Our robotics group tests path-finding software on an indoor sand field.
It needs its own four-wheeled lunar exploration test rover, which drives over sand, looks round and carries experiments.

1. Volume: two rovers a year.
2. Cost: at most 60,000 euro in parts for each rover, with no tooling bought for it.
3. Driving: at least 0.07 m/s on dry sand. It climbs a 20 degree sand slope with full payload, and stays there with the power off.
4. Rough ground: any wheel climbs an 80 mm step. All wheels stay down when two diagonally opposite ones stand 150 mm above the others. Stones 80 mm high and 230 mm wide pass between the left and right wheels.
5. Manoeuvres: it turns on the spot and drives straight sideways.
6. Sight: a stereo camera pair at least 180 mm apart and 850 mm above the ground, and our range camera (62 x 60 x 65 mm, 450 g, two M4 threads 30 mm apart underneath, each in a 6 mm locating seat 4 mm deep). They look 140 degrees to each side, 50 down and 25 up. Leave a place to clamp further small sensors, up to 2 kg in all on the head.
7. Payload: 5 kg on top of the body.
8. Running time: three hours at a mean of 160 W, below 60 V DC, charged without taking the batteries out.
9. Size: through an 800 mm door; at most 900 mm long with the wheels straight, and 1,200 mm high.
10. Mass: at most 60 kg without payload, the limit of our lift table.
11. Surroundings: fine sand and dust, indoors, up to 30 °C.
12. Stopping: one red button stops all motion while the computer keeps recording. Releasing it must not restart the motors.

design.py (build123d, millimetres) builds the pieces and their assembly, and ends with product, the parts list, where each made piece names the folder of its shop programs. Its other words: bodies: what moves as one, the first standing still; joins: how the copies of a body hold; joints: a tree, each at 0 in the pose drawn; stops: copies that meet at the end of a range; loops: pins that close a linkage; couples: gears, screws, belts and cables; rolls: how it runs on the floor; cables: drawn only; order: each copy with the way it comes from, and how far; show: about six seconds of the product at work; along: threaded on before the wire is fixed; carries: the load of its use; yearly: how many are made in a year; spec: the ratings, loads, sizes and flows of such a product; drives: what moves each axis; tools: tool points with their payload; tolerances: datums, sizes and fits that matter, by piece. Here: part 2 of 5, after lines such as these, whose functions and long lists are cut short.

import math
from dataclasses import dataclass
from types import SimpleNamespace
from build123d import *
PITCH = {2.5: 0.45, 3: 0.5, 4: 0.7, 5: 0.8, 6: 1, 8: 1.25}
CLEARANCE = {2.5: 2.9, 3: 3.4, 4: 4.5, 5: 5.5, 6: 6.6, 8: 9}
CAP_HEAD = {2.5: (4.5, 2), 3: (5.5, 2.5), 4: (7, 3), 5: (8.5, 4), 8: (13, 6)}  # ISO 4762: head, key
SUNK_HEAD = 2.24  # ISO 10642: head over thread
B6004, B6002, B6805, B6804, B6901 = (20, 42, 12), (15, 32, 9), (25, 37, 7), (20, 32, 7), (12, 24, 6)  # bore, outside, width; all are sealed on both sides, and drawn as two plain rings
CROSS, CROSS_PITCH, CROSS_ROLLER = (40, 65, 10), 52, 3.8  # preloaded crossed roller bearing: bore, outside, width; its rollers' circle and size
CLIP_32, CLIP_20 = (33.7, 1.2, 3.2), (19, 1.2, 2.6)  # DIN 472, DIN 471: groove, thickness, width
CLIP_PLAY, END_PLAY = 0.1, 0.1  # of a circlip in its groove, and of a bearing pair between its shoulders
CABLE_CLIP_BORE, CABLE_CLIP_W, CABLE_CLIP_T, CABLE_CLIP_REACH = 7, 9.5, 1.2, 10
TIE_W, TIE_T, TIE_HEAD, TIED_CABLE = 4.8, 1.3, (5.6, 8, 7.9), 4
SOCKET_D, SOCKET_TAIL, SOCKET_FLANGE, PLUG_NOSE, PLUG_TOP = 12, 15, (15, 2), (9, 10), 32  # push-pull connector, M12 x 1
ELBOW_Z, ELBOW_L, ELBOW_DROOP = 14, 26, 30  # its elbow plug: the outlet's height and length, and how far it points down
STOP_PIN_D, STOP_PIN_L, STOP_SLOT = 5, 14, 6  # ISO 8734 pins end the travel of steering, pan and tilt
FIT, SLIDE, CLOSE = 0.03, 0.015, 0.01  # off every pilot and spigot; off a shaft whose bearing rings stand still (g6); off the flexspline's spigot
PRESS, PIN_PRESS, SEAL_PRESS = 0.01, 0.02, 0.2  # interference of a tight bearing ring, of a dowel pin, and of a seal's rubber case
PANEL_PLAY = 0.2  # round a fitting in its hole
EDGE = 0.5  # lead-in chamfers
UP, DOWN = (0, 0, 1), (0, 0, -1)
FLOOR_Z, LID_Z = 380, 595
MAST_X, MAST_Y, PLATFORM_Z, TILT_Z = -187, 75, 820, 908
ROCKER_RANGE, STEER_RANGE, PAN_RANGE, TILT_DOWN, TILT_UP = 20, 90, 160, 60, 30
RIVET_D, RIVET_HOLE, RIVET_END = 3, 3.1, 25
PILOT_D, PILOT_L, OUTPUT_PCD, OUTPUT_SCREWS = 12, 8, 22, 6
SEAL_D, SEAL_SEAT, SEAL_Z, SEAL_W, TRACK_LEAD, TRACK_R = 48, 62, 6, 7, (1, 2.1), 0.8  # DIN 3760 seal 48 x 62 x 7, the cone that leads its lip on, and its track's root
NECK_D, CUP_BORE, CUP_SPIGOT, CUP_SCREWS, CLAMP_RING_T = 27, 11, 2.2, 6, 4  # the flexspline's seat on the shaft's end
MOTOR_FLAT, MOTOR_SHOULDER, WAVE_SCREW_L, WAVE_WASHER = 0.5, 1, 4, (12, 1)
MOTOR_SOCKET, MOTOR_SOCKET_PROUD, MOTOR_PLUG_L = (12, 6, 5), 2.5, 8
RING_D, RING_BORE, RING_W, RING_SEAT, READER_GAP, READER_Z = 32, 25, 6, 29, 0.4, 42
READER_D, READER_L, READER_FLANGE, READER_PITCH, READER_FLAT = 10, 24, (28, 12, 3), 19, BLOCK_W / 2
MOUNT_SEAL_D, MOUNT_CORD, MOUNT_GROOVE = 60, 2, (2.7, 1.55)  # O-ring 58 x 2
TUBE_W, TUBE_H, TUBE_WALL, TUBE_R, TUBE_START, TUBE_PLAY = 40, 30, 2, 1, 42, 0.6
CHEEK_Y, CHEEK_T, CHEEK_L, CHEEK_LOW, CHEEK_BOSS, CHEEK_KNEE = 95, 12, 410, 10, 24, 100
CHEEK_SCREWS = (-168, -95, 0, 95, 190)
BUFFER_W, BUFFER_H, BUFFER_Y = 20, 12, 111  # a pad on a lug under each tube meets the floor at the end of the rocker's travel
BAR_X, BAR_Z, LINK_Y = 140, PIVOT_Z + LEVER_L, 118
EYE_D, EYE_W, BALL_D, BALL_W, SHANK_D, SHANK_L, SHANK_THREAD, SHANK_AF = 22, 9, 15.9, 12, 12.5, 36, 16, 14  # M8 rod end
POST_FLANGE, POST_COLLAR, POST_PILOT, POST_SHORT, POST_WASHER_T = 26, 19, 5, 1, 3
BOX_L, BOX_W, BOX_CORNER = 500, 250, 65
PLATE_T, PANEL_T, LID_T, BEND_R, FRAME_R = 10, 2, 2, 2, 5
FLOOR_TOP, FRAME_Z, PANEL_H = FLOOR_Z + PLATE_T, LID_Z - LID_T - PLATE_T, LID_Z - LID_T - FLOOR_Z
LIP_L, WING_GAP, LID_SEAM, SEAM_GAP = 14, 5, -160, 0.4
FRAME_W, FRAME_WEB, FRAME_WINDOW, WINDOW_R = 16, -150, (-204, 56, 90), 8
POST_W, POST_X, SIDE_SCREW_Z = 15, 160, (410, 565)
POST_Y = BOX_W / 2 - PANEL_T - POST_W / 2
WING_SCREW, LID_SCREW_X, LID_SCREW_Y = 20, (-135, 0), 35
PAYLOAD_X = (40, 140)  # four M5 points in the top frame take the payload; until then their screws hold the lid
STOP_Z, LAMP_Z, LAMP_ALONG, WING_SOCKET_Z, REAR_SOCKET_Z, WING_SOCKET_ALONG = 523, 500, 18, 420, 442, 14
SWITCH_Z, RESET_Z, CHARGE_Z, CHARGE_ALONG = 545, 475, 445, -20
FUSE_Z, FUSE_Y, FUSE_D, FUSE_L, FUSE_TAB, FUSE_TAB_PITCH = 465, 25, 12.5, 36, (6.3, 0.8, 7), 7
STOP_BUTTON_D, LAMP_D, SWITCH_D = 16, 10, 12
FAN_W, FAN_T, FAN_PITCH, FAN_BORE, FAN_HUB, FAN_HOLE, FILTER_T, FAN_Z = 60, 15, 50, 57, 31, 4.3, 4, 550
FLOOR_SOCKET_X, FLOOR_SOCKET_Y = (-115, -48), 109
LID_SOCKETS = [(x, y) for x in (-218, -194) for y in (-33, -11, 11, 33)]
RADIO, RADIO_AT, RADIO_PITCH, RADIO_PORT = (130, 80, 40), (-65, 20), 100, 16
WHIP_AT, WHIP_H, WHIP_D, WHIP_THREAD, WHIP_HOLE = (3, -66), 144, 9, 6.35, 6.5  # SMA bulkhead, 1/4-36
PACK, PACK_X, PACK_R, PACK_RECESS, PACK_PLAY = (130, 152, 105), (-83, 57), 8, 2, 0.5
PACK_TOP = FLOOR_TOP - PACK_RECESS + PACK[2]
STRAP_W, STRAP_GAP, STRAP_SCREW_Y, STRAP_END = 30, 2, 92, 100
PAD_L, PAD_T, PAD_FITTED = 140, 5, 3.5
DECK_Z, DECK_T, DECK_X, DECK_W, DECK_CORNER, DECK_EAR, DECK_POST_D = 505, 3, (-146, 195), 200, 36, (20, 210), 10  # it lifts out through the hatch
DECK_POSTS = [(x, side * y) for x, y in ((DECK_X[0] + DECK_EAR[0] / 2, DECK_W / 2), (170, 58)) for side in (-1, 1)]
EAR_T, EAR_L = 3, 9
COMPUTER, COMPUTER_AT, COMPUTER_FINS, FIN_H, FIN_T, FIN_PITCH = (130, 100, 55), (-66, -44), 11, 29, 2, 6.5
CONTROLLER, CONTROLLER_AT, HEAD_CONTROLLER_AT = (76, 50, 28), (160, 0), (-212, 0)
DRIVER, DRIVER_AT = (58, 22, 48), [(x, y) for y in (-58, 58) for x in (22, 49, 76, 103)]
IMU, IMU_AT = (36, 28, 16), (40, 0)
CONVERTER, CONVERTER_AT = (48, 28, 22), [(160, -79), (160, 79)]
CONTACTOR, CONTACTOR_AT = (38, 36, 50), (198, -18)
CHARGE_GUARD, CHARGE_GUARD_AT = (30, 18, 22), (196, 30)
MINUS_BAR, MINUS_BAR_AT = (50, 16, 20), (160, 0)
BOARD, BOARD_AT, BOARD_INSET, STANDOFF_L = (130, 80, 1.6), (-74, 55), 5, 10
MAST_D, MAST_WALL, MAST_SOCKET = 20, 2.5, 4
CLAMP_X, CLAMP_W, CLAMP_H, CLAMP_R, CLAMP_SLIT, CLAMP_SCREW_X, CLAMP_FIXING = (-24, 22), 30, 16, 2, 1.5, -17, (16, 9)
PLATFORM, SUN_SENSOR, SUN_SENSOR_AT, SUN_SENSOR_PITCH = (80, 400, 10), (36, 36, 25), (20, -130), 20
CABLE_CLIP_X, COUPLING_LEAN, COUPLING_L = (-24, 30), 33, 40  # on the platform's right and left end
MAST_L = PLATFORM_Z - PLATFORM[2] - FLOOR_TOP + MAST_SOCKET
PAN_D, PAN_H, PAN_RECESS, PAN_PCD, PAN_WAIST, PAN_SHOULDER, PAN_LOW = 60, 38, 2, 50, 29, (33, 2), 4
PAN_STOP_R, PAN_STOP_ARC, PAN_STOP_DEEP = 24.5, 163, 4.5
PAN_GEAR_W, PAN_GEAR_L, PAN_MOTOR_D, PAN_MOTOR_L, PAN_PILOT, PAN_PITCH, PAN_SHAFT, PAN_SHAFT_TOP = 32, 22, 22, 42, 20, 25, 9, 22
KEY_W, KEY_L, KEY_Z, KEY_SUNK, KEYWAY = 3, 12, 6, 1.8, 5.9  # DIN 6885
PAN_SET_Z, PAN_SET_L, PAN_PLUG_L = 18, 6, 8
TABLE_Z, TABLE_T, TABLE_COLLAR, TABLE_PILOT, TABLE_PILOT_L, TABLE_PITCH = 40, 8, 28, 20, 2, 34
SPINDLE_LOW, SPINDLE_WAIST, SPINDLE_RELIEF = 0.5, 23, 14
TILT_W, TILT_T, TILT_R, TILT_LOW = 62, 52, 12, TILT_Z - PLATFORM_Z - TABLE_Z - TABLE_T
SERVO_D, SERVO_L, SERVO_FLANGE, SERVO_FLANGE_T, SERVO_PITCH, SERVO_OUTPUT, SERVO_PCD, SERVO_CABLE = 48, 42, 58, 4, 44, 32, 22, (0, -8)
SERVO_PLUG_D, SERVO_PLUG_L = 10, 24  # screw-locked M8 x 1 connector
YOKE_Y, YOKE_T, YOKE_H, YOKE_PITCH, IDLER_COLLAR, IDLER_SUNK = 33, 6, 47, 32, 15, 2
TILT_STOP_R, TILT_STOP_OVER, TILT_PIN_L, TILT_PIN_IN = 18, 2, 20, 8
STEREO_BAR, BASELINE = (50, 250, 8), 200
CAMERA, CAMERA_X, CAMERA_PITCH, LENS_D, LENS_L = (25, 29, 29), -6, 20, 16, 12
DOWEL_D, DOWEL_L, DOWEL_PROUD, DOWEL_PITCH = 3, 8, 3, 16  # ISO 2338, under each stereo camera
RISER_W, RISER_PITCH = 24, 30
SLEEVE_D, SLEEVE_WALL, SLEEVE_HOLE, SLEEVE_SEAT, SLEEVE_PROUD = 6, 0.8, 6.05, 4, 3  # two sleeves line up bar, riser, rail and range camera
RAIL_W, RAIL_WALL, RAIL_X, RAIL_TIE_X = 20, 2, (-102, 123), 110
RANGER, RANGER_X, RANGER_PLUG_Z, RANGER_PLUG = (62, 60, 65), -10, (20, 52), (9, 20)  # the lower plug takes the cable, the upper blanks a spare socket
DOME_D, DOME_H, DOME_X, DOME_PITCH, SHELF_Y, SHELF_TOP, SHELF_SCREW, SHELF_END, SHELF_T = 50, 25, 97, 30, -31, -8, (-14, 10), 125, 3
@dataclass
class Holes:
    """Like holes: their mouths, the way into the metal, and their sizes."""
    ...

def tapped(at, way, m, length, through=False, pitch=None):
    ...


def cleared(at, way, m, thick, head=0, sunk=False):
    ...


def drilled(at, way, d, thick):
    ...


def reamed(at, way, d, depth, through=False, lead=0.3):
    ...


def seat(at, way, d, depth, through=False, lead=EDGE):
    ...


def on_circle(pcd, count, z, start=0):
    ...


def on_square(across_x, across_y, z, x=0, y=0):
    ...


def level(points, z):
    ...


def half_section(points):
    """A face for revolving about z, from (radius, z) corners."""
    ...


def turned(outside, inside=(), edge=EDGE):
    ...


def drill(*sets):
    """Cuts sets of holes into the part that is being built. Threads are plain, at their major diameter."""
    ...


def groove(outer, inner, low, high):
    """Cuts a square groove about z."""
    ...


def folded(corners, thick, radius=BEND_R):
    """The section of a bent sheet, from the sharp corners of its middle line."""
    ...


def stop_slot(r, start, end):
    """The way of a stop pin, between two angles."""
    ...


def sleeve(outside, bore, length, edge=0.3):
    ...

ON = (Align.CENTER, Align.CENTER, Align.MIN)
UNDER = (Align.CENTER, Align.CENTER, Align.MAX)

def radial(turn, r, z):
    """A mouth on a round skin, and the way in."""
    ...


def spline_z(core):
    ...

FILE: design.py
# ======== Electronics box
def octagon(inset, radius):
    """The box's plan, so far inside its skin."""
    with BuildSketch() as plan:
        Rectangle(BOX_L - 2 * inset, BOX_W - 2 * inset)
        chamfer(plan.vertices(), BOX_CORNER - inset * (2 - math.sqrt(2)))
        fillet(plan.vertices(), radius)
    return plan.sketch


def on_wing(end, side, along, z, inset=0):
    """A point on a slanted corner of the box, so far from its middle toward the side, and the way in."""
    out, run = Vector(end, side, 0).normalized(), Vector(-end, side, 0).normalized()
    point = Vector(end * (BOX_L - BOX_CORNER) / 2, side * (BOX_W - BOX_CORNER) / 2, z) + run * along - out * inset
    return [tuple(point)], tuple(-out)


def ears(unit, at, z, across=False):
    """Where the two screws of a flanged unit stand."""
    reach = unit[0] / 2 + EAR_L / 2
    return [(at[0], at[1] + side * reach, z) if across else (at[0] + side * reach, at[1], z) for side in (-1, 1)]


CORNERS = [(-1, -1), (1, -1), (-1, 1), (1, 1)]  # end, side
CORNER_NAMES = ["front left", "rear left", "front right", "rear right"]
MAST_AT = [(MAST_X, side * MAST_Y) for side in (-1, 1)]
FRAME_POSTS = on_square(2 * POST_X, 2 * POST_Y, 0)
FLOOR_SOCKETS = [(x, side * FLOOR_SOCKET_Y, 0) for side in (-1, 1) for x in FLOOR_SOCKET_X]
SOCKET_HOLE = SOCKET_D + PANEL_PLAY
PLATE_EDGE_HOLES = [tapped(*on_wing(*corner, WING_SCREW, PLATE_T / 2, PANEL_T), 3, 7.5) for corner in CORNERS]
PLATE_EDGE_HOLES += [tapped([(end * (BOX_L / 2 - PANEL_T), 0, PLATE_T / 2)], (-end, 0, 0), 3, 7.5) for end in (-1, 1)]
FLOOR_UNIT_SCREWS = [*ears(CONTROLLER, HEAD_CONTROLLER_AT, PLATE_T, True), *ears(CONTACTOR, CONTACTOR_AT, PLATE_T, True), *ears(CHARGE_GUARD, CHARGE_GUARD_AT, PLATE_T),
                     *ears(MINUS_BAR, MINUS_BAR_AT, PLATE_T, True), *[p for at in CONVERTER_AT for p in ears(CONVERTER, at, PLATE_T)]]
FLOOR_CHEEK_HOLES = cleared([(x, side * (CHEEK_Y - CHEEK_T / 2), PLATE_T) for side in (-1, 1) for x in CHEEK_SCREWS], DOWN, 5, PLATE_T, sunk=True)
FLOOR_STRAP_HOLES = tapped([(x, side * STRAP_SCREW_Y, PLATE_T) for x in PACK_X for side in (-1, 1)], DOWN, 4, PLATE_T, True)
FLOOR_THREADS = [FLOOR_STRAP_HOLES, tapped(FLOOR_UNIT_SCREWS, DOWN, 3, PLATE_T, True)]
FLOOR_MAST_SEATS = seat(level(MAST_AT, PLATE_T), DOWN, MAST_D + 0.3, MAST_SOCKET)
FLOOR_SUNK_HOLES = [cleared(FRAME_POSTS, UP, 5, PLATE_T, sunk=True), cleared(level(DECK_POSTS, 0), UP, 4, PLATE_T, sunk=True)]
FLOOR_SOCKET_HOLES = drilled(level(FLOOR_SOCKETS, PLATE_T), DOWN, SOCKET_HOLE, PLATE_T)
FLOOR_POST_SEAT = seat([(BAR_X, 0, 0)], UP, B6002[0], POST_PILOT + 0.5)
FLOOR_POST_HOLES = cleared([(BAR_X, 0, PLATE_T)], DOWN, 8, PLATE_T)


def make_floor():
    with BuildPart() as floor:
        extrude(octagon(PANEL_T, FRAME_R), PLATE_T)
        with BuildSketch(Plane.XY.offset(PLATE_T)):
            with Locations(*[(x, 0) for x in PACK_X]):
                RectangleRounded(PACK[0] + PACK_PLAY, PACK[1] + PACK_PLAY, PACK_R)
        extrude(amount=-PACK_RECESS, mode=Mode.SUBTRACT)
        drill(FLOOR_CHEEK_HOLES, *FLOOR_THREADS, FLOOR_MAST_SEATS, *FLOOR_SUNK_HOLES, FLOOR_SOCKET_HOLES, FLOOR_POST_SEAT, FLOOR_POST_HOLES, *PLATE_EDGE_HOLES)
    return floor.part


LID_END_X, LID_SIDE_Y = BOX_L / 2 - PANEL_T - FRAME_W / 2, BOX_W / 2 - PANEL_T - FRAME_W / 2
LID_SCREWS = [(x, side * LID_SIDE_Y) for x in LID_SCREW_X for side in (-1, 1)] + [(LID_END_X, side * LID_SCREW_Y) for side in (-1, 1)]
FRONT_LID_SCREWS = [(-LID_END_X, side * LID_SCREW_Y) for side in (-1, 1)]
PAYLOAD_SCREWS = [(x, side * LID_SIDE_Y) for x in PAYLOAD_X for side in (-1, 1)]
CLAMP_SCREWS = [(CLAMP_FIXING[0], y + side * CLAMP_FIXING[1]) for _, y in MAST_AT for side in (-1, 1)]  # from the mast's plane
FRAME_CLAMP_SCREWS = [(MAST_X + x, y) for x, y in CLAMP_SCREWS]
FRAME_HOLES = [cleared(level(FRAME_POSTS, PLATE_T), DOWN, 5, PLATE_T, sunk=True), tapped(level(LID_SCREWS + FRONT_LID_SCREWS, PLATE_T), DOWN, 3, PLATE_T, True),
               tapped(level(FRAME_CLAMP_SCREWS, PLATE_T), DOWN, 4, PLATE_T, True), tapped(level(PAYLOAD_SCREWS, PLATE_T), DOWN, 5, PLATE_T, True)]
FRAME_MAST_HOLES = seat(level(MAST_AT, PLATE_T), DOWN, MAST_D + 1, PLATE_T, True, lead=0)


def make_top_frame():
    with BuildPart() as frame:
        extrude(octagon(PANEL_T, FRAME_R), PLATE_T)
        with BuildSketch() as hatch:
            add(octagon(PANEL_T + FRAME_W, WINDOW_R))
            with Locations((FRAME_WEB, 0)):
                Rectangle(BOX_L, BOX_W, align=(Align.MAX, Align.CENTER), mode=Mode.SUBTRACT)
            fillet(hatch.vertices().group_by(Axis.X)[0], WINDOW_R)
            with Locations((FRAME_WINDOW[0], 0)):
                RectangleRounded(*FRAME_WINDOW[1:], WINDOW_R)
        extrude(amount=PLATE_T, mode=Mode.SUBTRACT)
        drill(*FRAME_HOLES, FRAME_MAST_HOLES, *PLATE_EDGE_HOLES)
    return frame.part


FRAME_POST_L, DECK_POST_L = FRAME_Z - FLOOR_TOP, DECK_Z - FLOOR_TOP
FRAME_POST_HOLES = [tapped([(0, 0, 0)], UP, 5, 12), tapped([(0, 0, FRAME_POST_L)], DOWN, 5, 12)]
FRAME_POST_HOLES += [tapped([(0, POST_W / 2, z - FLOOR_TOP) for z in SIDE_SCREW_Z], (0, -1, 0), 3, 7.5)]
DECK_POST_HOLES = [tapped([(0, 0, DECK_POST_L)], DOWN, 4, 11.5), tapped([(0, 0, 0)], UP, 4, 11.5)]


def make_frame_post():
    with BuildPart() as post:
        Box(POST_W, POST_W, FRAME_POST_L, align=ON)
        drill(*FRAME_POST_HOLES)
    return post.part


def make_deck_post():
    with BuildPart() as post:
        revolve(turned([(DECK_POST_D, 0, DECK_POST_L)]), Axis.Z)
        drill(*DECK_POST_HOLES)
    return post.part


# Middle lines of the panels, in plan. Both end panels are drawn at the +x end.
WING_SUM = (BOX_L + BOX_W) / 2 - BOX_CORNER  # x + y on a slanted corner's skin
END_X, SIDE_Y, WING_Y = (BOX_L - PANEL_T) / 2, (BOX_W - PANEL_T) / 2, BOX_W / 2 - WING_GAP
WING_MID, LIP_MID, LIP_RUN = WING_SUM - PANEL_T / math.sqrt(2), WING_SUM + PANEL_T / math.sqrt(2), LIP_L / math.sqrt(2)
END_LINE = [(WING_MID - WING_Y, -WING_Y), (END_X, END_X - WING_MID), (END_X, WING_MID - END_X), (WING_MID - WING_Y, WING_Y)]
SIDE_LINE = [(LIP_MID - SIDE_Y + LIP_RUN, SIDE_Y - LIP_RUN), (LIP_MID - SIDE_Y, SIDE_Y), (SIDE_Y - LIP_MID, SIDE_Y), (SIDE_Y - LIP_MID - LIP_RUN, SIDE_Y - LIP_RUN)]
PLATE_SCREW_Z = (FLOOR_Z + PLATE_T / 2, FRAME_Z + PLATE_T / 2)


def wing_hole(side, along, z, d):
    return drilled(*on_wing(1, side, along, z - FLOOR_Z), d, PANEL_T)


END_HOLES = [wing_hole(side, WING_SCREW, z, CLEARANCE[3]) for side in (-1, 1) for z in PLATE_SCREW_Z]
END_HOLES += [cleared([(BOX_L / 2, 0, z - FLOOR_Z) for z in PLATE_SCREW_Z], (-1, 0, 0), 3, PANEL_T)]
END_HOLES += [wing_hole(side, WING_SOCKET_ALONG, WING_SOCKET_Z, SOCKET_HOLE) for side in (-1, 1)]
FRONT_HOLES = END_HOLES + [wing_hole(1, LAMP_ALONG, LAMP_Z, LAMP_D + PANEL_PLAY)]
INTAKE_AT, EXHAUST_AT = (COMPUTER_AT[0], BOX_W / 2), (BOX_L / 2, 0)  # the air comes in across the computer's fins and leaves past the drivers


def fan_holes(at, way):
    middle, along = Vector(*at, FAN_Z - FLOOR_Z), Vector(way).cross(Vector(UP))
    return [drilled([tuple(middle)], way, FAN_BORE, PANEL_T), cleared([tuple(middle + along * a + Vector(UP) * b) for a, b, _ in on_square(FAN_PITCH, FAN_PITCH, 0)], way, 4, PANEL_T)]


REAR_HOLES = END_HOLES + [wing_hole(side, WING_SOCKET_ALONG, REAR_SOCKET_Z, SOCKET_HOLE) for side in (-1, 1)]
REAR_HOLES += [wing_hole(-1, 0, STOP_Z, STOP_BUTTON_D + PANEL_PLAY), wing_hole(1, 0, SWITCH_Z, SWITCH_D + PANEL_PLAY), wing_hole(1, 0, RESET_Z, SWITCH_D + PANEL_PLAY),
               wing_hole(1, CHARGE_ALONG, CHARGE_Z, SOCKET_HOLE), *fan_holes(EXHAUST_AT, (-1, 0, 0)),
               drilled([(BOX_L / 2, side * FUSE_Y, FUSE_Z - FLOOR_Z) for side in (-1, 1)], (-1, 0, 0), FUSE_D + PANEL_PLAY, PANEL_T)]
SIDE_HOLES = [cleared([(end * POST_X, BOX_W / 2, z - FLOOR_Z) for end in (-1, 1) for z in SIDE_SCREW_Z], (0, -1, 0), 3, PANEL_T)]
INTAKE_HOLES = SIDE_HOLES + fan_holes(INTAKE_AT, (0, -1, 0))


def panel(line, holes):
    with BuildPart() as sheet:
        extrude(folded(line, PANEL_T), PANEL_H, dir=UP)
        drill(*holes)
    return sheet.part


def make_front_panel():
    return panel(END_LINE, FRONT_HOLES)


def make_rear_panel():
    return panel(END_LINE, REAR_HOLES)


def make_side_panel():
    return panel(SIDE_LINE, SIDE_HOLES)


def make_intake_panel():
    return panel(SIDE_LINE, INTAKE_HOLES)


RADIO_SCREWS = [(RADIO_AT[0] + side * RADIO_PITCH / 2, RADIO_AT[1]) for side in (-1, 1)]


def make_lid():
    with BuildPart() as lid:
        with BuildSketch():
            add(octagon(0, BEND_R + PANEL_T))
            with Locations((LID_SEAM + SEAM_GAP / 2, 0)):
                Rectangle(BOX_L, 2 * BOX_W, align=(Align.MAX, Align.CENTER), mode=Mode.SUBTRACT)
        extrude(amount=LID_T)
        drill(cleared(level(LID_SCREWS + RADIO_SCREWS, LID_T), DOWN, 3, LID_T), cleared(level(PAYLOAD_SCREWS, LID_T), DOWN, 5, LID_T),
              drilled([(*WHIP_AT, LID_T)], DOWN, WHIP_HOLE, LID_T), drilled([(*RADIO_AT, LID_T)], DOWN, RADIO_PORT + 2, LID_T))
    return lid.part


def make_front_lid():
    with BuildPart() as lid:
        with BuildSketch():
            add(octagon(0, BEND_R + PANEL_T))
            with Locations((LID_SEAM - SEAM_GAP / 2, 0)):
                Rectangle(BOX_L, 2 * BOX_W, align=(Align.MIN, Align.CENTER), mode=Mode.SUBTRACT)
        extrude(amount=LID_T)
        drill(cleared(level(FRONT_LID_SCREWS, LID_T), DOWN, 3, LID_T), cleared(level(FRAME_CLAMP_SCREWS, LID_T), DOWN, 4, LID_T),
              drilled(level(LID_SOCKETS, LID_T), DOWN, SOCKET_HOLE, LID_T), drilled(level(MAST_AT, LID_T), DOWN, MAST_D + 1, LID_T))
    return lid.part


COMPUTER_SCREWS = on_square(COMPUTER[0] + EAR_L, COMPUTER[1] - 2 * EAR_L, DECK_T, *COMPUTER_AT)
DECK_UNIT_SCREWS = [*COMPUTER_SCREWS, *ears(CONTROLLER, CONTROLLER_AT, DECK_T, True), *ears(IMU, IMU_AT, DECK_T), *[p for at in DRIVER_AT for p in ears(DRIVER, at, DECK_T, True)]]
BOARD_HOLES = [(i * (BOARD[0] / 2 - BOARD_INSET), j * (BOARD[1] / 2 - BOARD_INSET)) for i in (-1, 0, 1) for j in (-1, 1)]
BOARD_SCREWS = [(BOARD_AT[0] + x, BOARD_AT[1] + y, DECK_T) for x, y in BOARD_HOLES]
DECK_THREADS = tapped(DECK_UNIT_SCREWS + BOARD_SCREWS, DOWN, 3, DECK_T, True)


def make_deck():
    with BuildPart() as deck:
        with BuildSketch() as outline:
            with Locations((DECK_X[0], 0)):
                Rectangle(DECK_X[1] - DECK_X[0], DECK_W, align=(Align.MIN, Align.CENTER))
                Rectangle(*DECK_EAR, align=(Align.MIN, Align.CENTER))
            chamfer(outline.vertices().group_by(Axis.X)[-1], DECK_CORNER)
            fillet(outline.vertices(), BEND_R)
        extrude(amount=DECK_T)
        drill(cleared(level(DECK_POSTS, DECK_T), DOWN, 4, DECK_T), DECK_THREADS)
    return deck.part


STRAP_Y, STRAP_TOP = PACK[1] / 2 + STRAP_GAP + PANEL_T / 2, PACK_TOP + PAD_FITTED - FLOOR_TOP + PANEL_T / 2
STRAP_LINE = [(-STRAP_END, PANEL_T / 2), (-STRAP_Y, PANEL_T / 2), (-STRAP_Y, STRAP_TOP), (STRAP_Y, STRAP_TOP), (STRAP_Y, PANEL_T / 2), (STRAP_END, PANEL_T / 2)]
STRAP_HOLES = [cleared([(side * STRAP_SCREW_Y, PANEL_T, STRAP_W / 2) for side in (-1, 1)], (0, -1, 0), 4, PANEL_T)]


def make_battery_strap():
    with BuildPart() as strap:
        extrude(folded(STRAP_LINE, PANEL_T), STRAP_W, dir=UP)
        drill(*STRAP_HOLES)
    return strap.part


BOARD_R, BOARD_HOLE = 3, 3.2


def make_power_board():
    with BuildPart() as board:
        with BuildSketch():
            RectangleRounded(*BOARD[:2], BOARD_R)
            with Locations(*BOARD_HOLES):
                Circle(BOARD_HOLE / 2, mode=Mode.SUBTRACT)
        extrude(amount=BOARD[2])
    return board.part


# ======== Mast and head
def make_mast_post():
    return sleeve(MAST_D, MAST_D - 2 * MAST_WALL, MAST_L, 0)


CLAMP_SEAT = seat([(0, 0, CLAMP_H)], DOWN, MAST_D, CLAMP_H, True)
CLAMP_HOLES = cleared([(CLAMP_FIXING[0], side * CLAMP_FIXING[1], CLAMP_H) for side in (-1, 1)], DOWN, 4, CLAMP_H)
CLAMP_JAW = (CLAMP_W - CLAMP_SLIT) / 2
CLAMP_JAW_HOLES = [cleared([(CLAMP_SCREW_X, -CLAMP_W / 2, CLAMP_H / 2)], (0, 1, 0), 4, CLAMP_JAW), tapped([(CLAMP_SCREW_X, CLAMP_W / 2, CLAMP_H / 2)], (0, -1, 0), 4, CLAMP_JAW, True)]


def make_mast_clamp():
    with BuildPart() as clamp:
        with BuildSketch():
            with Locations((sum(CLAMP_X) / 2, 0)):
                RectangleRounded(CLAMP_X[1] - CLAMP_X[0], CLAMP_W, CLAMP_R)
        extrude(amount=CLAMP_H)
        drill(CLAMP_SEAT, CLAMP_HOLES, *CLAMP_JAW_HOLES)
        Box(CLAMP_W, CLAMP_SLIT, CLAMP_H, align=(Align.MAX, Align.CENTER, Align.MIN), mode=Mode.SUBTRACT)
    return clamp.part


# The platform and the pan joint are drawn from the platform's top, on the pan axis.
PLATFORM_LOW = -PLATFORM[2]
SUN_SENSOR_SCREWS = [(SUN_SENSOR_AT[0], SUN_SENSOR_AT[1] + side * SUN_SENSOR_PITCH / 2) for side in (-1, 1)]
PAN_MOTOR_HOLES = cleared(on_square(PAN_PITCH, PAN_PITCH, -PAN_RECESS), DOWN, 3, PLATFORM[2] - PAN_RECESS, head=3.5)
PLATFORM_PAN_SEAT = seat([(0, 0, 0)], DOWN, PAN_D, PAN_RECESS, lead=0.3)
PLATFORM_PILOT = seat([(0, 0, -PAN_RECESS)], DOWN, PAN_PILOT, PLATFORM[2] - PAN_RECESS, True, lead=0)
PLATFORM_HOLES = [PAN_MOTOR_HOLES, cleared(on_circle(PAN_PCD, 4, -PAN_RECESS), DOWN, 4, PLATFORM[2] - PAN_RECESS), tapped(level(CLAMP_SCREWS, 0), DOWN, 4, PLATFORM[2], True),
                  cleared(level(SUN_SENSOR_SCREWS, 0), DOWN, 3, PLATFORM[2])]
PLATFORM_CLIP_HOLES = [tapped([(x, side * PLATFORM[1] / 2, PLATFORM_LOW / 2)], (0, -side, 0), 4, 9) for x, side in zip(CABLE_CLIP_X, (1, -1))]


def make_mast_platform():
    with BuildPart() as platform:
        with BuildSketch():
            RectangleRounded(*PLATFORM[:2], 3)
        extrude(amount=PLATFORM_LOW)
        drill(PLATFORM_PAN_SEAT, PLATFORM_PILOT, *PLATFORM_HOLES, *PLATFORM_CLIP_HOLES)
    return platform.part


PAN_STEPS = [(PAN_D - FIT, -PAN_RECESS, PAN_H)]
PAN_LOW_TOP, PAN_HIGH = PAN_LOW + B6804[2], PAN_H - B6805[2]  # where the two bearings end toward each other
PAN_BORE = [(B6804[1], -PAN_RECESS, PAN_LOW_TOP + END_PLAY), (PAN_WAIST, PAN_LOW_TOP + END_PLAY, PAN_HIGH - PAN_SHOULDER[1]),
            (PAN_SHOULDER[0], PAN_HIGH - PAN_SHOULDER[1], PAN_HIGH), (B6805[1], PAN_HIGH, PAN_H)]
PAN_HOLES = tapped(on_circle(PAN_PCD, 4, -PAN_RECESS), UP, 4, 9.5)
PAN_ACCESS = tapped(*radial(90, PAN_D / 2, [PAN_SET_Z]), 6, (PAN_D - PAN_WAIST) / 2 + 0.5, True)  # plugged; for the set screw's key


def make_pan_housing():
    with BuildPart() as housing:
        revolve(turned(PAN_STEPS, PAN_BORE), Axis.Z)
        with BuildSketch(Plane.XY.offset(PAN_H)):
            add(stop_slot(PAN_STOP_R, -PAN_STOP_ARC, PAN_STOP_ARC))
        extrude(amount=PAN_STOP_DEEP, dir=DOWN, mode=Mode.SUBTRACT)
        drill(PAN_HOLES, PAN_ACCESS)
    return housing.part


TABLE_TOP, KEYWAY_TOP = TABLE_Z + TABLE_T, PAN_SHAFT_TOP + 2
SPINDLE_TOP = TABLE_TOP + TABLE_PILOT_L
SPINDLE_STEPS = [(B6804[0] + PRESS, SPINDLE_LOW, PAN_LOW_TOP), (SPINDLE_WAIST, PAN_LOW_TOP, PAN_HIGH - EDGE), (B6805[0] + PRESS, PAN_HIGH - EDGE, PAN_H),  # each inner ring has a seat and a shoulder of its own
                 (TABLE_COLLAR, PAN_H, TABLE_Z), (PAN_D, TABLE_Z, TABLE_TOP), (TABLE_PILOT - FIT, TABLE_TOP, SPINDLE_TOP)]
SPINDLE_BORE = [(PAN_SHAFT, SPINDLE_LOW, SPINDLE_TOP)]
SPINDLE_ROOM = seat([(0, 0, SPINDLE_TOP)], DOWN, SPINDLE_RELIEF, SPINDLE_TOP - KEYWAY_TOP)  # the broach runs out here
SPINDLE_GROOVE = (PAN_LOW - CLIP_20[1] - CLIP_PLAY, PAN_LOW)
PAN_SET_HOLE = tapped(*radial(90, SPINDLE_WAIST / 2, [PAN_SET_Z]), 4, (SPINDLE_WAIST - PAN_SHAFT) / 2 + 0.5, True)

TABLE_HOLES = cleared(on_square(TABLE_PITCH, TABLE_PITCH, TABLE_Z), UP, 4, TABLE_T, head=4)
TABLE_PIN_HOLE = reamed([(PAN_STOP_R, 0, TABLE_Z)], UP, STOP_PIN_D - PIN_PRESS, TABLE_T, True)


def make_pan_spindle():
    with BuildPart() as spindle:
        revolve(turned(SPINDLE_STEPS, SPINDLE_BORE), Axis.Z)
        groove(PAN_D, CLIP_20[0], *SPINDLE_GROOVE)
        Box(KEYWAY, KEY_W, KEYWAY_TOP + 1, align=(Align.MIN, Align.CENTER, Align.MIN), mode=Mode.SUBTRACT)  # keyway, broached to JS9
        drill(SPINDLE_ROOM, TABLE_HOLES, TABLE_PIN_HOLE, PAN_SET_HOLE)
    return spindle.part


# The tilt joint is drawn from the tilt axis, y up and z to the left.
SERVO_Z, IDLER_Z, IDLER_BEARING_Z = TILT_T / 2, -TILT_T / 2, IDLER_SUNK - TILT_T / 2
TILT_SERVO_SEAT = seat([(0, 0, SERVO_Z)], DOWN, SERVO_D, SERVO_L + 1)
TILT_SERVO_HOLES = tapped(on_square(SERVO_PITCH, SERVO_PITCH, SERVO_Z), DOWN, 3, 7)
IDLER_WALL = TILT_T - TILT_SERVO_SEAT.depth
TILT_IDLER_SEAT = seat([(0, 0, IDLER_Z)], UP, B6901[1], IDLER_WALL, True)  # the outer ring floats; the servo's own bearing locates the head
TILT_PIN_HOLE = reamed([(0, TILT_STOP_R, IDLER_Z)], UP, STOP_PIN_D - PIN_PRESS, IDLER_WALL, True)
TILT_FOOT_HOLES = [seat([(0, -TILT_LOW, 0)], (0, 1, 0), TABLE_PILOT, TABLE_PILOT_L + 0.5), tapped([(x, -TILT_LOW, z) for x, z, _ in on_square(TABLE_PITCH, TABLE_PITCH, 0)], (0, 1, 0), 4, 9.5)]
SHELF_SCREWS = [(TILT_W / 2, SHELF_SCREW[0], side * SHELF_SCREW[1]) for side in (-1, 1)]
TILT_BACK_HOLES = [tapped(SHELF_SCREWS, (-1, 0, 0), 3, 7), drilled([(TILT_W / 2, *SERVO_CABLE)], (-1, 0, 0), SERVO_PLUG_D + 1, 9)]


def make_tilt_housing():
    with BuildPart() as housing:
        with BuildSketch(Plane.XY.offset(IDLER_Z)) as outline:
            with Locations((0, -TILT_LOW)):
                Rectangle(TILT_W, TILT_LOW + TILT_W / 2, align=(Align.CENTER, Align.MIN))
            fillet(outline.vertices().group_by(Axis.Y)[-1], TILT_R)
        extrude(amount=TILT_T)
        drill(TILT_SERVO_SEAT, TILT_SERVO_HOLES, TILT_IDLER_SEAT, TILT_PIN_HOLE, *TILT_FOOT_HOLES, *TILT_BACK_HOLES)
    return housing.part


YOKE_TOP_HOLES = tapped([(side * YOKE_PITCH / 2, YOKE_H, YOKE_T / 2) for side in (-1, 1)], (0, -1, 0), 3, 9)
YOKE_DRIVE_HOLES = [seat([(0, 0, 0)], UP, PILOT_D, YOKE_T, True), cleared(on_circle(SERVO_PCD, 4, 0, 45), UP, 3, YOKE_T)]
IDLER_SHOULDER = YOKE_T + YOKE_Y + IDLER_BEARING_Z
IDLER_STUB = [(B6901[0] + PRESS, YOKE_T, IDLER_SHOULDER + B6901[2])]
TILT_STOP_ANGLES = (90 - TILT_DOWN - TILT_STOP_OVER, 90 + TILT_UP + TILT_STOP_OVER)


def yoke_plate():
    with BuildPart() as plate:
        with BuildSketch():
            Circle(STEREO_BAR[0] / 2)
            Rectangle(STEREO_BAR[0], YOKE_H, align=(Align.CENTER, Align.MIN))
        extrude(amount=YOKE_T)
        drill(YOKE_TOP_HOLES)
    return plate.part


def make_drive_cheek():
    with BuildPart() as cheek:
        add(yoke_plate())
        drill(*YOKE_DRIVE_HOLES)
    return cheek.part


def make_idler_cheek():
    with BuildPart() as cheek:
        add(yoke_plate())
        Cylinder(IDLER_COLLAR / 2, IDLER_SHOULDER, align=ON)
        revolve(turned(IDLER_STUB, edge=0.3), Axis.Z)  # stub for the bearing
        extrude(stop_slot(TILT_STOP_R, *TILT_STOP_ANGLES), YOKE_T, dir=UP, mode=Mode.SUBTRACT)
    return cheek.part


# The head is drawn from the middle of the stereo bar's underside.
BAR_TOP = STEREO_BAR[2]
RAIL_Z = BAR_TOP + CAMERA[2]
RANGER_Z = RAIL_Z + RAIL_W
YOKE_SCREWS = on_square(YOKE_PITCH, 2 * YOKE_Y + YOKE_T, BAR_TOP)
CAMERA_SCREWS = [(CAMERA_X, side * BASELINE / 2 + k * CAMERA_PITCH / 2) for side in (-1, 1) for k in (-1, 1)]
RISER_SCREWS = [(side * RISER_PITCH / 2, 0) for side in (-1, 1)]
CAMERA_DOWELS = [(CAMERA_X + k * DOWEL_PITCH / 2, side * BASELINE / 2) for side in (-1, 1) for k in (-1, 1)]
STEREO_BAR_HOLES = [cleared(YOKE_SCREWS + level(CAMERA_SCREWS, BAR_TOP), DOWN, 3, BAR_TOP), cleared(level(RISER_SCREWS, BAR_TOP), DOWN, 4, BAR_TOP),
                    reamed(level(CAMERA_DOWELS, BAR_TOP), DOWN, DOWEL_D - PIN_PRESS, DOWEL_L - DOWEL_PROUD + 1)]
SLEEVE_SEATS = seat(level(RISER_SCREWS, BAR_TOP), DOWN, SLEEVE_HOLE, SLEEVE_SEAT, lead=0.3)
RISER_HOLES = reamed(level(RISER_SCREWS, CAMERA[2]), DOWN, SLEEVE_HOLE, CAMERA[2], True)
RAIL_HOLES = reamed(level(RISER_SCREWS, RAIL_W / 2), DOWN, SLEEVE_HOLE, RAIL_W, True)
SLEEVE_L = SLEEVE_SEAT + RANGER_Z - BAR_TOP + SLEEVE_PROUD


def make_locating_sleeve():
    return sleeve(SLEEVE_D, SLEEVE_D - 2 * SLEEVE_WALL, SLEEVE_L, 0)


def make_stereo_bar():
    with BuildPart() as bar:
        with BuildSketch():
            RectangleRounded(*STEREO_BAR[:2], 3)
        extrude(amount=BAR_TOP)
        drill(*STEREO_BAR_HOLES, SLEEVE_SEATS)
    return bar.part


def make_riser():
    with BuildPart() as riser:
        with BuildSketch():
            RectangleRounded(STEREO_BAR[0], RISER_W, 3)
        extrude(amount=CAMERA[2])
        drill(RISER_HOLES)
    return riser.part


def make_sensor_rail():
    with BuildPart() as rail:
        with BuildSketch(Plane.YZ.offset(RAIL_X[0])):
            RectangleRounded(RAIL_W, RAIL_W, TUBE_R)
            Rectangle(RAIL_W - 2 * RAIL_WALL, RAIL_W - 2 * RAIL_WALL, mode=Mode.SUBTRACT)
        extrude(amount=RAIL_X[1] - RAIL_X[0])
        drill(RAIL_HOLES)
    return rail.part


SHELF_X = TILT_W / 2 + SHELF_T / 2
SHELF_LINE = [(SHELF_X, SHELF_TOP), (SHELF_X, SHELF_Y), (SHELF_END, SHELF_Y)]
DOME_SCREWS = [(DOME_X + side * DOME_PITCH / 2, SHELF_Y - SHELF_T / 2, 0) for side in (-1, 1)]
SHELF_HOLES = [cleared([(x + SHELF_T, y, z + DOME_D / 2) for x, y, z in SHELF_SCREWS], (-1, 0, 0), 3, SHELF_T), cleared([(x, y, DOME_D / 2) for x, y, _ in DOME_SCREWS], (0, 1, 0), 3, SHELF_T),
               drilled([(DOME_X, SHELF_Y - SHELF_T / 2, DOME_D / 2)], (0, 1, 0), 8, SHELF_T)]


def make_antenna_bracket():
    with BuildPart() as bracket:
        extrude(folded(SHELF_LINE, SHELF_T, SHELF_T), DOME_D, dir=UP)
        drill(*SHELF_HOLES)
    return bracket.part


# ======== Standard parts
def key_socket(across, top, depth):
    extrude(Plane.XY.offset(top) * Face(Wire.make_polygon(on_circle(across / math.cos(math.pi / 6), 6, 0))), -depth, dir=UP, mode=Mode.SUBTRACT)


def shank(m, length):
    return [(0, -length), (0.38 * m, -length), (m / 2, 0.12 * m - length)]


def make_cap_screw(m, length):
    head, key = CAP_HEAD[m]
    with BuildPart() as screw:
        revolve(half_section([*shank(m, length), (m / 2, 0), (head / 2, 0), (head / 2, 0.9 * m), (head / 2 - 0.1 * m, m), (0, m)]), Axis.Z)
        key_socket(key, m, 0.55 * m)
    return screw.part


def make_button_screw(m, length):
    with BuildPart() as screw:
        revolve(half_section([*shank(m, length), (m / 2, 0), (0.95 * m, 0), (0.95 * m, 0.08 * m), (0.8 * m, 0.3 * m), (0.42 * m, 0.55 * m), (0, 0.55 * m)]), Axis.Z)
        key_socket(0.62 * m, 0.55 * m, 0.35 * m)
    return screw.part


def make_sunk_screw(m, length):
    with BuildPart() as screw:
        revolve(half_section([*shank(m, length), (m / 2, (1 - SUNK_HEAD) * m / 2), (SUNK_HEAD * m / 2, 0), (0, 0)]), Axis.Z)
        key_socket(0.62 * m, 0, 0.44 * m)
    return screw.part


def make_set_screw(m, length):
    with BuildPart() as screw:
        revolve(half_section([*shank(m, length), (m / 2, 0), (0, 0)]), Axis.Z)
        key_socket(m / 2, 0, 0.4 * length)
    return screw.part


def make_nut(m, across, height):
    with BuildPart() as nut:
        with BuildSketch():
            RegularPolygon(across / 2, 6, major_radius=False)
            Circle(m / 2, mode=Mode.SUBTRACT)
        extrude(amount=height)
    return nut.part


def make_lock_nut(m, across, height, top):
    with BuildPart() as nut:
        add(make_nut(m, across, height))
        revolve(half_section([(m / 2, height), (0.47 * across, height), (0.4 * across, top), (m / 2, top)]), Axis.Z)
    return nut.part


def make_rivet(grip):
    r, head, rise = RIVET_D / 2, 0.875 * RIVET_D, 0.6 * RIVET_D
    with BuildPart() as rivet:
        revolve(half_section([(0, -grip - rise), (0.6 * head, -grip - 0.75 * rise), (head, -grip), (r, -grip), (r, 0), (head, 0), (0.6 * head, 0.75 * rise), (0, rise)]), Axis.Z)
    return rivet.part


def make_pin(d, length):
    with BuildPart() as pin:
        revolve(turned([(d, 0, length)], edge=0.3), Axis.Z)
    return pin.part


def make_inner_ring(size):
    bore, outside, width = size
    return sleeve(bore + 0.32 * (outside - bore), bore, width, 0.4)


def make_outer_ring(size):
    bore, outside, width = size
    return sleeve(outside, bore + 0.32 * (outside - bore) + 0.06, width, 0.4)


def roller_track(play):
    """The (radius, z) corners of the row of crossed rollers, which is drawn as one ridge on the inner ring."""
    r, half, middle = CROSS_PITCH / 2 + play, CROSS_ROLLER / math.sqrt(2), CROSS[2] / 2
    return [(r, middle - half), (r + half, middle), (r, middle + half)]


def make_cross_inner_ring():
    bore, width, (low, tip, high) = CROSS[0] / 2, CROSS[2], roller_track(0)
    land = low[0] - 0.25
    with BuildPart() as ring:
        revolve(half_section([(bore + EDGE, 0), (land, 0), (land, low[1]), low, tip, high, (land, high[1]), (land, width), (bore + EDGE, width), (bore, width - EDGE), (bore, EDGE)]), Axis.Z)
    return ring.part


def make_cross_outer_ring():
    skin, width, track = CROSS[1] / 2, CROSS[2], roller_track(0.1)
    with BuildPart() as ring:
        revolve(half_section([(track[0][0], 0), *track, (track[0][0], width), (skin - EDGE, width), (skin, width - EDGE), (skin, EDGE), (skin - EDGE, 0)]), Axis.Z)
        groove(CROSS[1] + 1, CROSS[1] - 0.8, width / 2 - 0.2, width / 2 + 0.2)  # the seam between its halves
    return ring.part


def make_circlip(size, in_bore=True):
    """A circlip as it sits in its groove: it thins toward the gap, where two lugs take the pliers."""
    seat_r, thick, width = size[0] / 2, size[1], size[2]
    way = -1 if in_bore else 1
    with BuildPart() as clip:
        with BuildSketch():
            with Locations((0, 0.2 * way * width)):
                Circle(seat_r + 0.8 * way * width if way > 0 else seat_r + width)
            if in_bore:
                with Locations((0, -0.2 * width)):
                    Circle(seat_r - 0.8 * width, mode=Mode.SUBTRACT)
            with Locations(*[(side * 1.3 * width, -seat_r - 0.6 * way * width) for side in (-1, 1)]):
                Circle(0.6 * width)
                Circle(0.25 * width, mode=Mode.SUBTRACT)
            Circle(seat_r, mode=Mode.INTERSECT if in_bore else Mode.SUBTRACT)
            Rectangle(1.5 * width, 2 * seat_r, align=(Align.CENTER, Align.MAX), mode=Mode.SUBTRACT)
        extrude(amount=thick)
    return clip.part


def make_shaft_seal():
    r, room = SEAL_D / 2, (SEAL_SEAT + SEAL_PRESS - SEAL_D) / 2
    case = [(0.93, 0), (1, 0.1), (1, 0.9), (0.93, 1), (0.76, 1), (0.72, 0.28)]
    lip = [(0.3, 0.28), (0.3, 0.76), (0.36, 0.88), (0.23, 0.95), (0, 0.72), (0.2, 0.28), (0.22, 0)]
    with BuildPart() as seal:
        revolve(half_section([(r + a * room, b * SEAL_W) for a, b in case] + [(r + a * SEAL_W, b * SEAL_W) for a, b in lip]), Axis.Z)
    return seal.part


def make_cable_socket():
    with BuildPart() as body:
        revolve(turned([(SOCKET_D, -SOCKET_TAIL, 0), (SOCKET_FLANGE[0], 0, SOCKET_FLANGE[1])]), Axis.Z)
        drill(seat([(0, 0, SOCKET_FLANGE[1])], DOWN, PLUG_NOSE[0], PLUG_NOSE[1] + 0.5, lead=0.3))
        with Locations((PLUG_NOSE[0] / 2, 0, SOCKET_FLANGE[1])):
            Box(1.6, 1.6, 4, align=UNDER, mode=Mode.SUBTRACT)  # keyway
    return body.part


def make_cable_plug(top=PLUG_TOP):
    face, boot = SOCKET_FLANGE[1], top - (top - SOCKET_FLANGE[1]) / 4
    with BuildPart() as plug:
        revolve(turned([(PLUG_NOSE[0] - FIT, face - PLUG_NOSE[1], face), (SOCKET_D, face, boot), (SOCKET_D - 4, boot, top)]), Axis.Z)
        with Locations((PLUG_NOSE[0] / 2, 0, face)):
            Box(1.4, 1.4, 3.5, align=UNDER)  # key
    return plug.part


def make_elbow_plug():
    """Its cable leaves along x, beside the wall."""
    face, boot = SOCKET_FLANGE[1], 0.7 * ELBOW_L
    with BuildPart() as plug:
        revolve(turned([(PLUG_NOSE[0] - FIT, face - PLUG_NOSE[1], face), (SOCKET_D, face, ELBOW_Z + SOCKET_D / 2 + 1)]), Axis.Z)
        with Locations((PLUG_NOSE[0] / 2, 0, face)):
            Box(1.4, 1.4, 3.5, align=UNDER)  # key
        with Locations(Pos(0, 0, ELBOW_Z) * Rot(0, 90, 0)):
            Cylinder(SOCKET_D / 2 - 0.5, boot, align=ON)
            Cylinder(SOCKET_D / 2 - 2, ELBOW_L, align=ON)
    return plug.part


def make_cable_clip():
    """A P-clip, drawn shut: its screw stands on z, and its loop runs along y."""
    r = CABLE_CLIP_BORE / 2 + CABLE_CLIP_T
    with BuildPart() as clip:
        with BuildSketch(Plane.XZ):
            with Locations((-CABLE_CLIP_W / 2, 0)):
                Rectangle(CABLE_CLIP_REACH + CABLE_CLIP_W / 2, 2 * CABLE_CLIP_T, align=Align.MIN)
            with Locations((CABLE_CLIP_REACH, r)):
                Circle(r)
                Circle(CABLE_CLIP_BORE / 2, mode=Mode.SUBTRACT)
        extrude(amount=CABLE_CLIP_W / 2, both=True)
        drill(cleared([(0, 0, 2 * CABLE_CLIP_T)], DOWN, 4, 2 * CABLE_CLIP_T))
    return clip.part


def make_coupling():  # plug and socket are one piece
    d, end = CABLE_CLIP_BORE, COUPLING_L / 2
    with BuildPart() as coupling:
        revolve(turned([(d - 2, -end, 5 - end), (d, 5 - end, 6), (d + 1.5, 6, 12), (d, 12, end - 5), (d - 2, end - 5, end)], edge=0.3), Axis.Z)
    return coupling.part


def make_mount_seal():
    """Drawn round, as it lies in its groove; the motor mount squeezes it."""
    with BuildPart() as ring:
        Torus(MOUNT_SEAL_D / 2, MOUNT_CORD / 2)
    return ring.part


def make_cable_tie(width, height=None, cables=1):
    """Drawn shut round a bar, or a rod if it has no height, and the cables that lie against its -y side."""
    r, half = cables * TIED_CABLE / 2, width / 2
    with BuildSketch() as bundle:
        if height:
            Polygon((half, height / 2), (-half, height / 2), (-half, -height / 2), (-r, -height / 2 - TIED_CABLE), (r, -height / 2 - TIED_CABLE), (half, -height / 2), align=None)
        else:
            lean = math.asin((half - r) / (half + r))
            Circle(half)
            Polygon((0, 0), (-half * math.cos(lean), -half * math.sin(lean)), (0, -half / math.sin(lean)), (half * math.cos(lean), -half * math.sin(lean)), align=None)
    with BuildPart() as tie:
        with BuildSketch():
            add(bundle.sketch)
            offset(amount=TIE_T)
            add(bundle.sketch, mode=Mode.SUBTRACT)
        extrude(amount=TIE_W / 2, both=True)
        with Locations((half + TIE_T / 2, 0, 0)):
            Box(*TIE_HEAD, align=(Align.MIN, Align.CENTER, Align.CENTER))
    return tie.part


def make_standoff():
    with BuildPart() as standoff:
        with BuildSketch():
            RegularPolygon(2.75, 6, major_radius=False)
        extrude(amount=STANDOFF_L)
        Cylinder(1.5, 6, align=UNDER)
        drill(seat([(0, 0, STANDOFF_L)], DOWN, 3, 7, lead=0))
    return standoff.part


# ======== Bought units
def blind(at, way, m, depth, pitch=None):
    """Tapped holes of a bought unit."""
    return Holes(at, way, m, depth, "bored", thread=depth, pitch=pitch or PITCH[m])


def make_circular_spline(core):
    with BuildPart() as ring:
        revolve(turned([(core.spline_d, 0, core.spline_w)]), Axis.Z)
        Hole(core.cup_d / 2 + 0.1)  # the fine teeth are drawn as smooth faces
        drill(drilled(on_circle(core.spline_pcd, core.spline_screws, 0), UP, 3.5, core.spline_w))
    return ring.part


def make_flexspline(core):
    r, boss, wall, low, top = core.cup_d / 2 - 0.1, core.boss_d / 2, 0.5, -core.cup_l, core.spline_w
    with BuildPart() as cup:
        revolve(half_section([(CUP_BORE / 2, low), (boss, low), (boss, low + 0.2), (r - 1.7, low + 0.2), (r, low + 1.9), (r, top), (r - wall, top), (r - wall, low + 2.1),
                              (r - 1.9, low + 0.7), (boss, low + 0.7), (boss, low + core.boss_t), (CUP_BORE / 2, low + core.boss_t)]), Axis.Z)
        drill(drilled(on_circle(core.cup_pcd, CUP_SCREWS, low), UP, core.cup_screw + 0.5, core.boss_t))
    return cup.part


WAVE_TURNS = (0, -90)  # a set screw on each flat of the motor's shaft


def wave_threads(core):
    return [blind(*radial(turn, core.wave_hub / 2, [core.set_z]), 3, (core.wave_hub - core.shaft) / 2 + 0.5) for turn in WAVE_TURNS]


def make_wave_generator(core):  # its cam floats on an Oldham coupling; cam, coupling and hub are one piece
    top = core.spline_w - 0.3
    with BuildPart() as plug:
        revolve(turned([(core.cup_d - 1.7, 0, top), (core.wave_hub, top, core.wave_l)], [(core.shaft, 0, core.wave_l)], 0.2), Axis.Z)
        groove(core.cup_d - 5, core.cup_d - 7.5, top - 1.5, top)  # gap between the races of its thin bearing
        drill(*wave_threads(core))
    return plug.part


def make_wave_generator_screw():
    with BuildPart() as screw:
        add(make_cap_screw(3, 6))
        Cylinder(WAVE_WASHER[0] / 2, WAVE_WASHER[1], align=UNDER)  # captive washer
    return screw.part


def motor_threads(core):
    return blind(on_circle(core.motor_pcd, 3, core.motor_z, 90), UP, core.motor_screw, core.motor_thread)


def motor_socket(core):
    """The mouth of the keyed socket on the encoder's side."""
    d, length = core.stages[-1]
    return Vector(0, d / 2 + MOTOR_SOCKET_PROUD, core.motor_z + sum(stage[1] for stage in core.stages) - length / 2)


def make_gearmotor(core):
    z = core.motor_z
    steps = [(core.pilot - FIT, z - 2, z)]
    for d, length in core.stages[:-1]:  # each stage ends in a seam
        steps += [(d, z, z + length - 1), (d - 2, z + length - 1, z + length)]
        z += length
    with BuildPart() as motor:
        revolve(turned(steps + [(core.stages[-1][0], z, z + core.stages[-1][1])], edge=0.4), Axis.Z)
        with Locations(motor_socket(core)):
            Box(*MOTOR_SOCKET, align=(Align.CENTER, Align.MAX, Align.CENTER))
            Box(*[side - 2 for side in MOTOR_SOCKET], align=(Align.CENTER, Align.MAX, Align.CENTER), mode=Mode.SUBTRACT)
        drill(motor_threads(core), seat([(0, 0, core.motor_z - 2)], UP, core.shaft + 2 * MOTOR_SHOULDER + 0.1, 8, lead=0))
    return motor.part


def make_motor_plug():
    with BuildPart() as plug:
        Box(MOTOR_SOCKET[0], MOTOR_PLUG_L, MOTOR_SOCKET[2], align=(Align.CENTER, Align.MIN, Align.CENTER))
        Box(*[side - 2.1 for side in MOTOR_SOCKET], align=(Align.CENTER, Align.MAX, Align.CENTER))
    return plug.part


def motor_shaft_thread(core):
    return blind([(0, 0, spline_z(core) + 0.5)], UP, 3, 6)


def make_gearmotor_shaft(core):
    """The end screw holds the wave generator against the shoulder, and so against its thrust both ways."""
    low, shoulder = spline_z(core) + 0.5, spline_z(core) + core.wave_l
    with BuildPart() as shaft:
        revolve(turned([(core.shaft, low, shoulder), (core.shaft + 2 * MOTOR_SHOULDER, shoulder, core.motor_z + 5.8)], edge=0.3), Axis.Z)
        with Locations(*[Rot(0, 0, turn) * Pos(core.shaft / 2 - MOTOR_FLAT, 0, low) for turn in WAVE_TURNS]):
            Box(core.shaft, core.shaft, shoulder - low, align=(Align.MIN, Align.CENTER, Align.MIN), mode=Mode.SUBTRACT)
        drill(motor_shaft_thread(core))
    return shaft.part


def make_encoder_ring():
    return sleeve(RING_D, RING_BORE + 0.05, RING_W)


def make_encoder_reader():
    """A flat read head: its flange sets the gap, and its two screws line it up with the ring's tracks."""
    flange = READER_FLAT - RING_D / 2 - READER_GAP
    with BuildPart() as reader:
        revolve(turned([(READER_D - FIT, 0, flange + 1), (READER_D - 2, flange + 1, READER_L)]), Axis.Z)
        with BuildSketch(Plane.XY.offset(flange)):
            RectangleRounded(*READER_FLANGE[:2], 3)
            with GridLocations(READER_PITCH, 0, 2, 1):
                Circle(CLEARANCE[3] / 2, mode=Mode.SUBTRACT)
        extrude(amount=READER_FLANGE[2])
    return reader.part


def make_rod_end():
    with BuildPart() as end:
        Cylinder(EYE_D / 2, EYE_W, rotation=(90, 0, 0))
        with Locations((0, 0, -SHANK_L)):
            Cylinder(SHANK_D / 2, SHANK_L - 9.5, align=ON)
            add(make_nut(8, SHANK_AF, 5))
            Cylinder(4, SHANK_THREAD, align=ON, mode=Mode.SUBTRACT)
        Sphere(BALL_D / 2 + 0.03, mode=Mode.SUBTRACT)
    return end.part


def make_rod_end_ball():
    with BuildPart() as ball:
        Sphere(BALL_D / 2)
        Box(BALL_D, BALL_W, BALL_D, mode=Mode.INTERSECT)
        Cylinder(4, BALL_D, rotation=(90, 0, 0), mode=Mode.SUBTRACT)
    return ball.part


def make_buffer():
    with BuildPart() as buffer:
        Box(BUFFER_W, BUFFER_W, BUFFER_H, align=ON)
    return buffer.part


PAN_THREADS = blind(on_square(PAN_PITCH, PAN_PITCH, PLATFORM_LOW), DOWN, 3, 7)


def make_pan_motor():
    with BuildPart() as motor:
        with BuildSketch(Plane.XY.offset(PLATFORM_LOW)):
            RectangleRounded(PAN_GEAR_W, PAN_GEAR_W, 3)
        extrude(amount=-PAN_GEAR_L)
        revolve(turned([(PAN_MOTOR_D, PLATFORM_LOW - PAN_GEAR_L - PAN_MOTOR_L, PLATFORM_LOW - 1), (PAN_PILOT - FIT, PLATFORM_LOW - 1, PLATFORM_LOW + 3)]), Axis.Z)
        drill(PAN_THREADS, seat([(0, 0, PLATFORM_LOW + 3)], DOWN, PAN_SHAFT + 0.1, 14, lead=0))
    return motor.part


def make_pan_key(width=KEY_W):
    with BuildPart() as key:
        with BuildSketch(Plane.YZ.offset(PAN_SHAFT / 2 - KEY_SUNK)):
            with Locations((0, KEY_Z + KEY_L / 2)):
                SlotOverall(KEY_L, width, rotation=90)
        extrude(amount=KEY_W)
    return key.part


def make_pan_motor_shaft():
    with BuildPart() as shaft:
        revolve(turned([(PAN_SHAFT - 0.02, PLATFORM_LOW - 10.8, PAN_SHAFT_TOP)]), Axis.Z)
        add(make_pan_key(KEY_W - PRESS), mode=Mode.SUBTRACT)  # keyway P9
    return shaft.part


SERVO_FACE = SERVO_Z + SERVO_FLANGE_T
SERVO_THREADS = blind(on_circle(SERVO_PCD, 4, YOKE_Y, 45), DOWN, 3, 7)
SERVO_SOCKET = blind([(SERVO_D / 2, *SERVO_CABLE)], (-1, 0, 0), 8, 7.5, 1)


def make_tilt_servo():
    with BuildPart() as servo:
        revolve(turned([(SERVO_D - FIT, SERVO_Z - SERVO_L, SERVO_Z + 1)]), Axis.Z)
        with BuildSketch(Plane.XY.offset(SERVO_Z)):
            RectangleRounded(SERVO_FLANGE, SERVO_FLANGE, TILT_R - 2)
        extrude(amount=SERVO_FLANGE_T)
        drill(cleared(level(TILT_SERVO_HOLES.at, SERVO_FACE), DOWN, 3, SERVO_FLANGE_T), seat([(0, 0, SERVO_FACE)], DOWN, SERVO_OUTPUT + 0.1, 10.1, lead=0), SERVO_SOCKET)
    return servo.part


def make_tilt_servo_plug():
    with BuildPart() as plug:
        revolve(turned([(8, -6, 0), (SERVO_PLUG_D, 0, SERVO_PLUG_L - 6), (SERVO_PLUG_D - 3, SERVO_PLUG_L - 6, SERVO_PLUG_L)]), Axis.Z)
    return plug.part


def make_tilt_servo_output():
    with BuildPart() as output:
        revolve(turned([(SERVO_OUTPUT, SERVO_FACE - 10, YOKE_Y), (PILOT_D - FIT, YOKE_Y, YOKE_Y + YOKE_T - 1)], edge=0.3), Axis.Z)
        drill(SERVO_THREADS)
    return output.part


CAMERA_THREADS = blind([(0, side * CAMERA_PITCH / 2, 0) for side in (-1, 1)], UP, 3, 5)


def make_stereo_camera():
    with BuildPart() as camera:
        Box(*CAMERA, align=ON)
        chamfer(camera.edges().filter_by(Axis.X), 1.5)
        with BuildSketch(Plane.YZ.offset(-CAMERA[0] / 2)):
            with Locations((0, CAMERA[2] / 2)):
                Circle(LENS_D / 2)
        extrude(amount=-LENS_L)
        with Locations((CAMERA[0] / 2, 0, CAMERA[2] / 2)):
            Box(8, 14, 7)  # socket
        with BuildSketch():  # a hole and a slot for the dowels
            with Locations((-DOWEL_PITCH / 2, 0)):
                Circle((DOWEL_D + CLOSE) / 2)
            with Locations((DOWEL_PITCH / 2, 0)):
                SlotOverall(DOWEL_D + 1, DOWEL_D + CLOSE)
        extrude(amount=DOWEL_PROUD + 1, mode=Mode.SUBTRACT)
        drill(CAMERA_THREADS, seat([(-CAMERA[0] / 2 - LENS_L, 0, CAMERA[2] / 2)], (1, 0, 0), LENS_D - 4, 2))
    return camera.part


RANGER_THREADS = blind([(x - RANGER_X, 0, 0) for x, _ in RISER_SCREWS], UP, 4, 15)
RANGER_SEATS = seat(RANGER_THREADS.at, UP, SLEEVE_HOLE, SLEEVE_PROUD + 1, lead=0.3)
RANGER_LAMP = (-8, -RANGER[1] / 2, 5)


def make_range_camera():
    with BuildPart() as camera:
        Box(*RANGER, align=ON)
        fillet(camera.edges().filter_by(Axis.X), 2)
        with Locations((-RANGER[0] / 2, 0, RANGER[2] / 2)):
            Box(4, RANGER[1] - 6, RANGER[2] - 6, mode=Mode.SUBTRACT)
        drill(RANGER_THREADS, RANGER_SEATS, seat([RANGER_LAMP], (0, 1, 0), 5, 2, lead=0), seat([(RANGER[0] / 2, 0, z) for z in RANGER_PLUG_Z], (-1, 0, 0), RANGER_PLUG[0] - 2, 4, lead=0))
    return camera.part


def make_range_camera_window():
    with BuildPart() as window:
        with Locations((1 - RANGER[0] / 2, 0, RANGER[2] / 2)):
            Box(2, RANGER[1] - 6, RANGER[2] - 6)
    return window.part


def make_range_camera_plug():
    with BuildPart() as plug:
        revolve(turned([(RANGER_PLUG[0] - 2, -4, 0), (RANGER_PLUG[0], 0, RANGER_PLUG[1] - 6), (RANGER_PLUG[0] - 2, RANGER_PLUG[1] - 6, RANGER_PLUG[1])]), Axis.Z)
    return plug.part


DOME_THREADS = blind([(side * DOME_PITCH / 2, 0, 0) for side in (-1, 1)], UP, 3, 7.5)


def make_dome_antenna():
    with BuildPart() as dome:
        Cylinder(DOME_D / 2, DOME_H, align=ON)
        fillet(dome.edges().group_by(Axis.Z)[-1], 0.65 * DOME_H)
        Cylinder(3, 8, align=UNDER)  # socket
        drill(DOME_THREADS)
    return dome.part
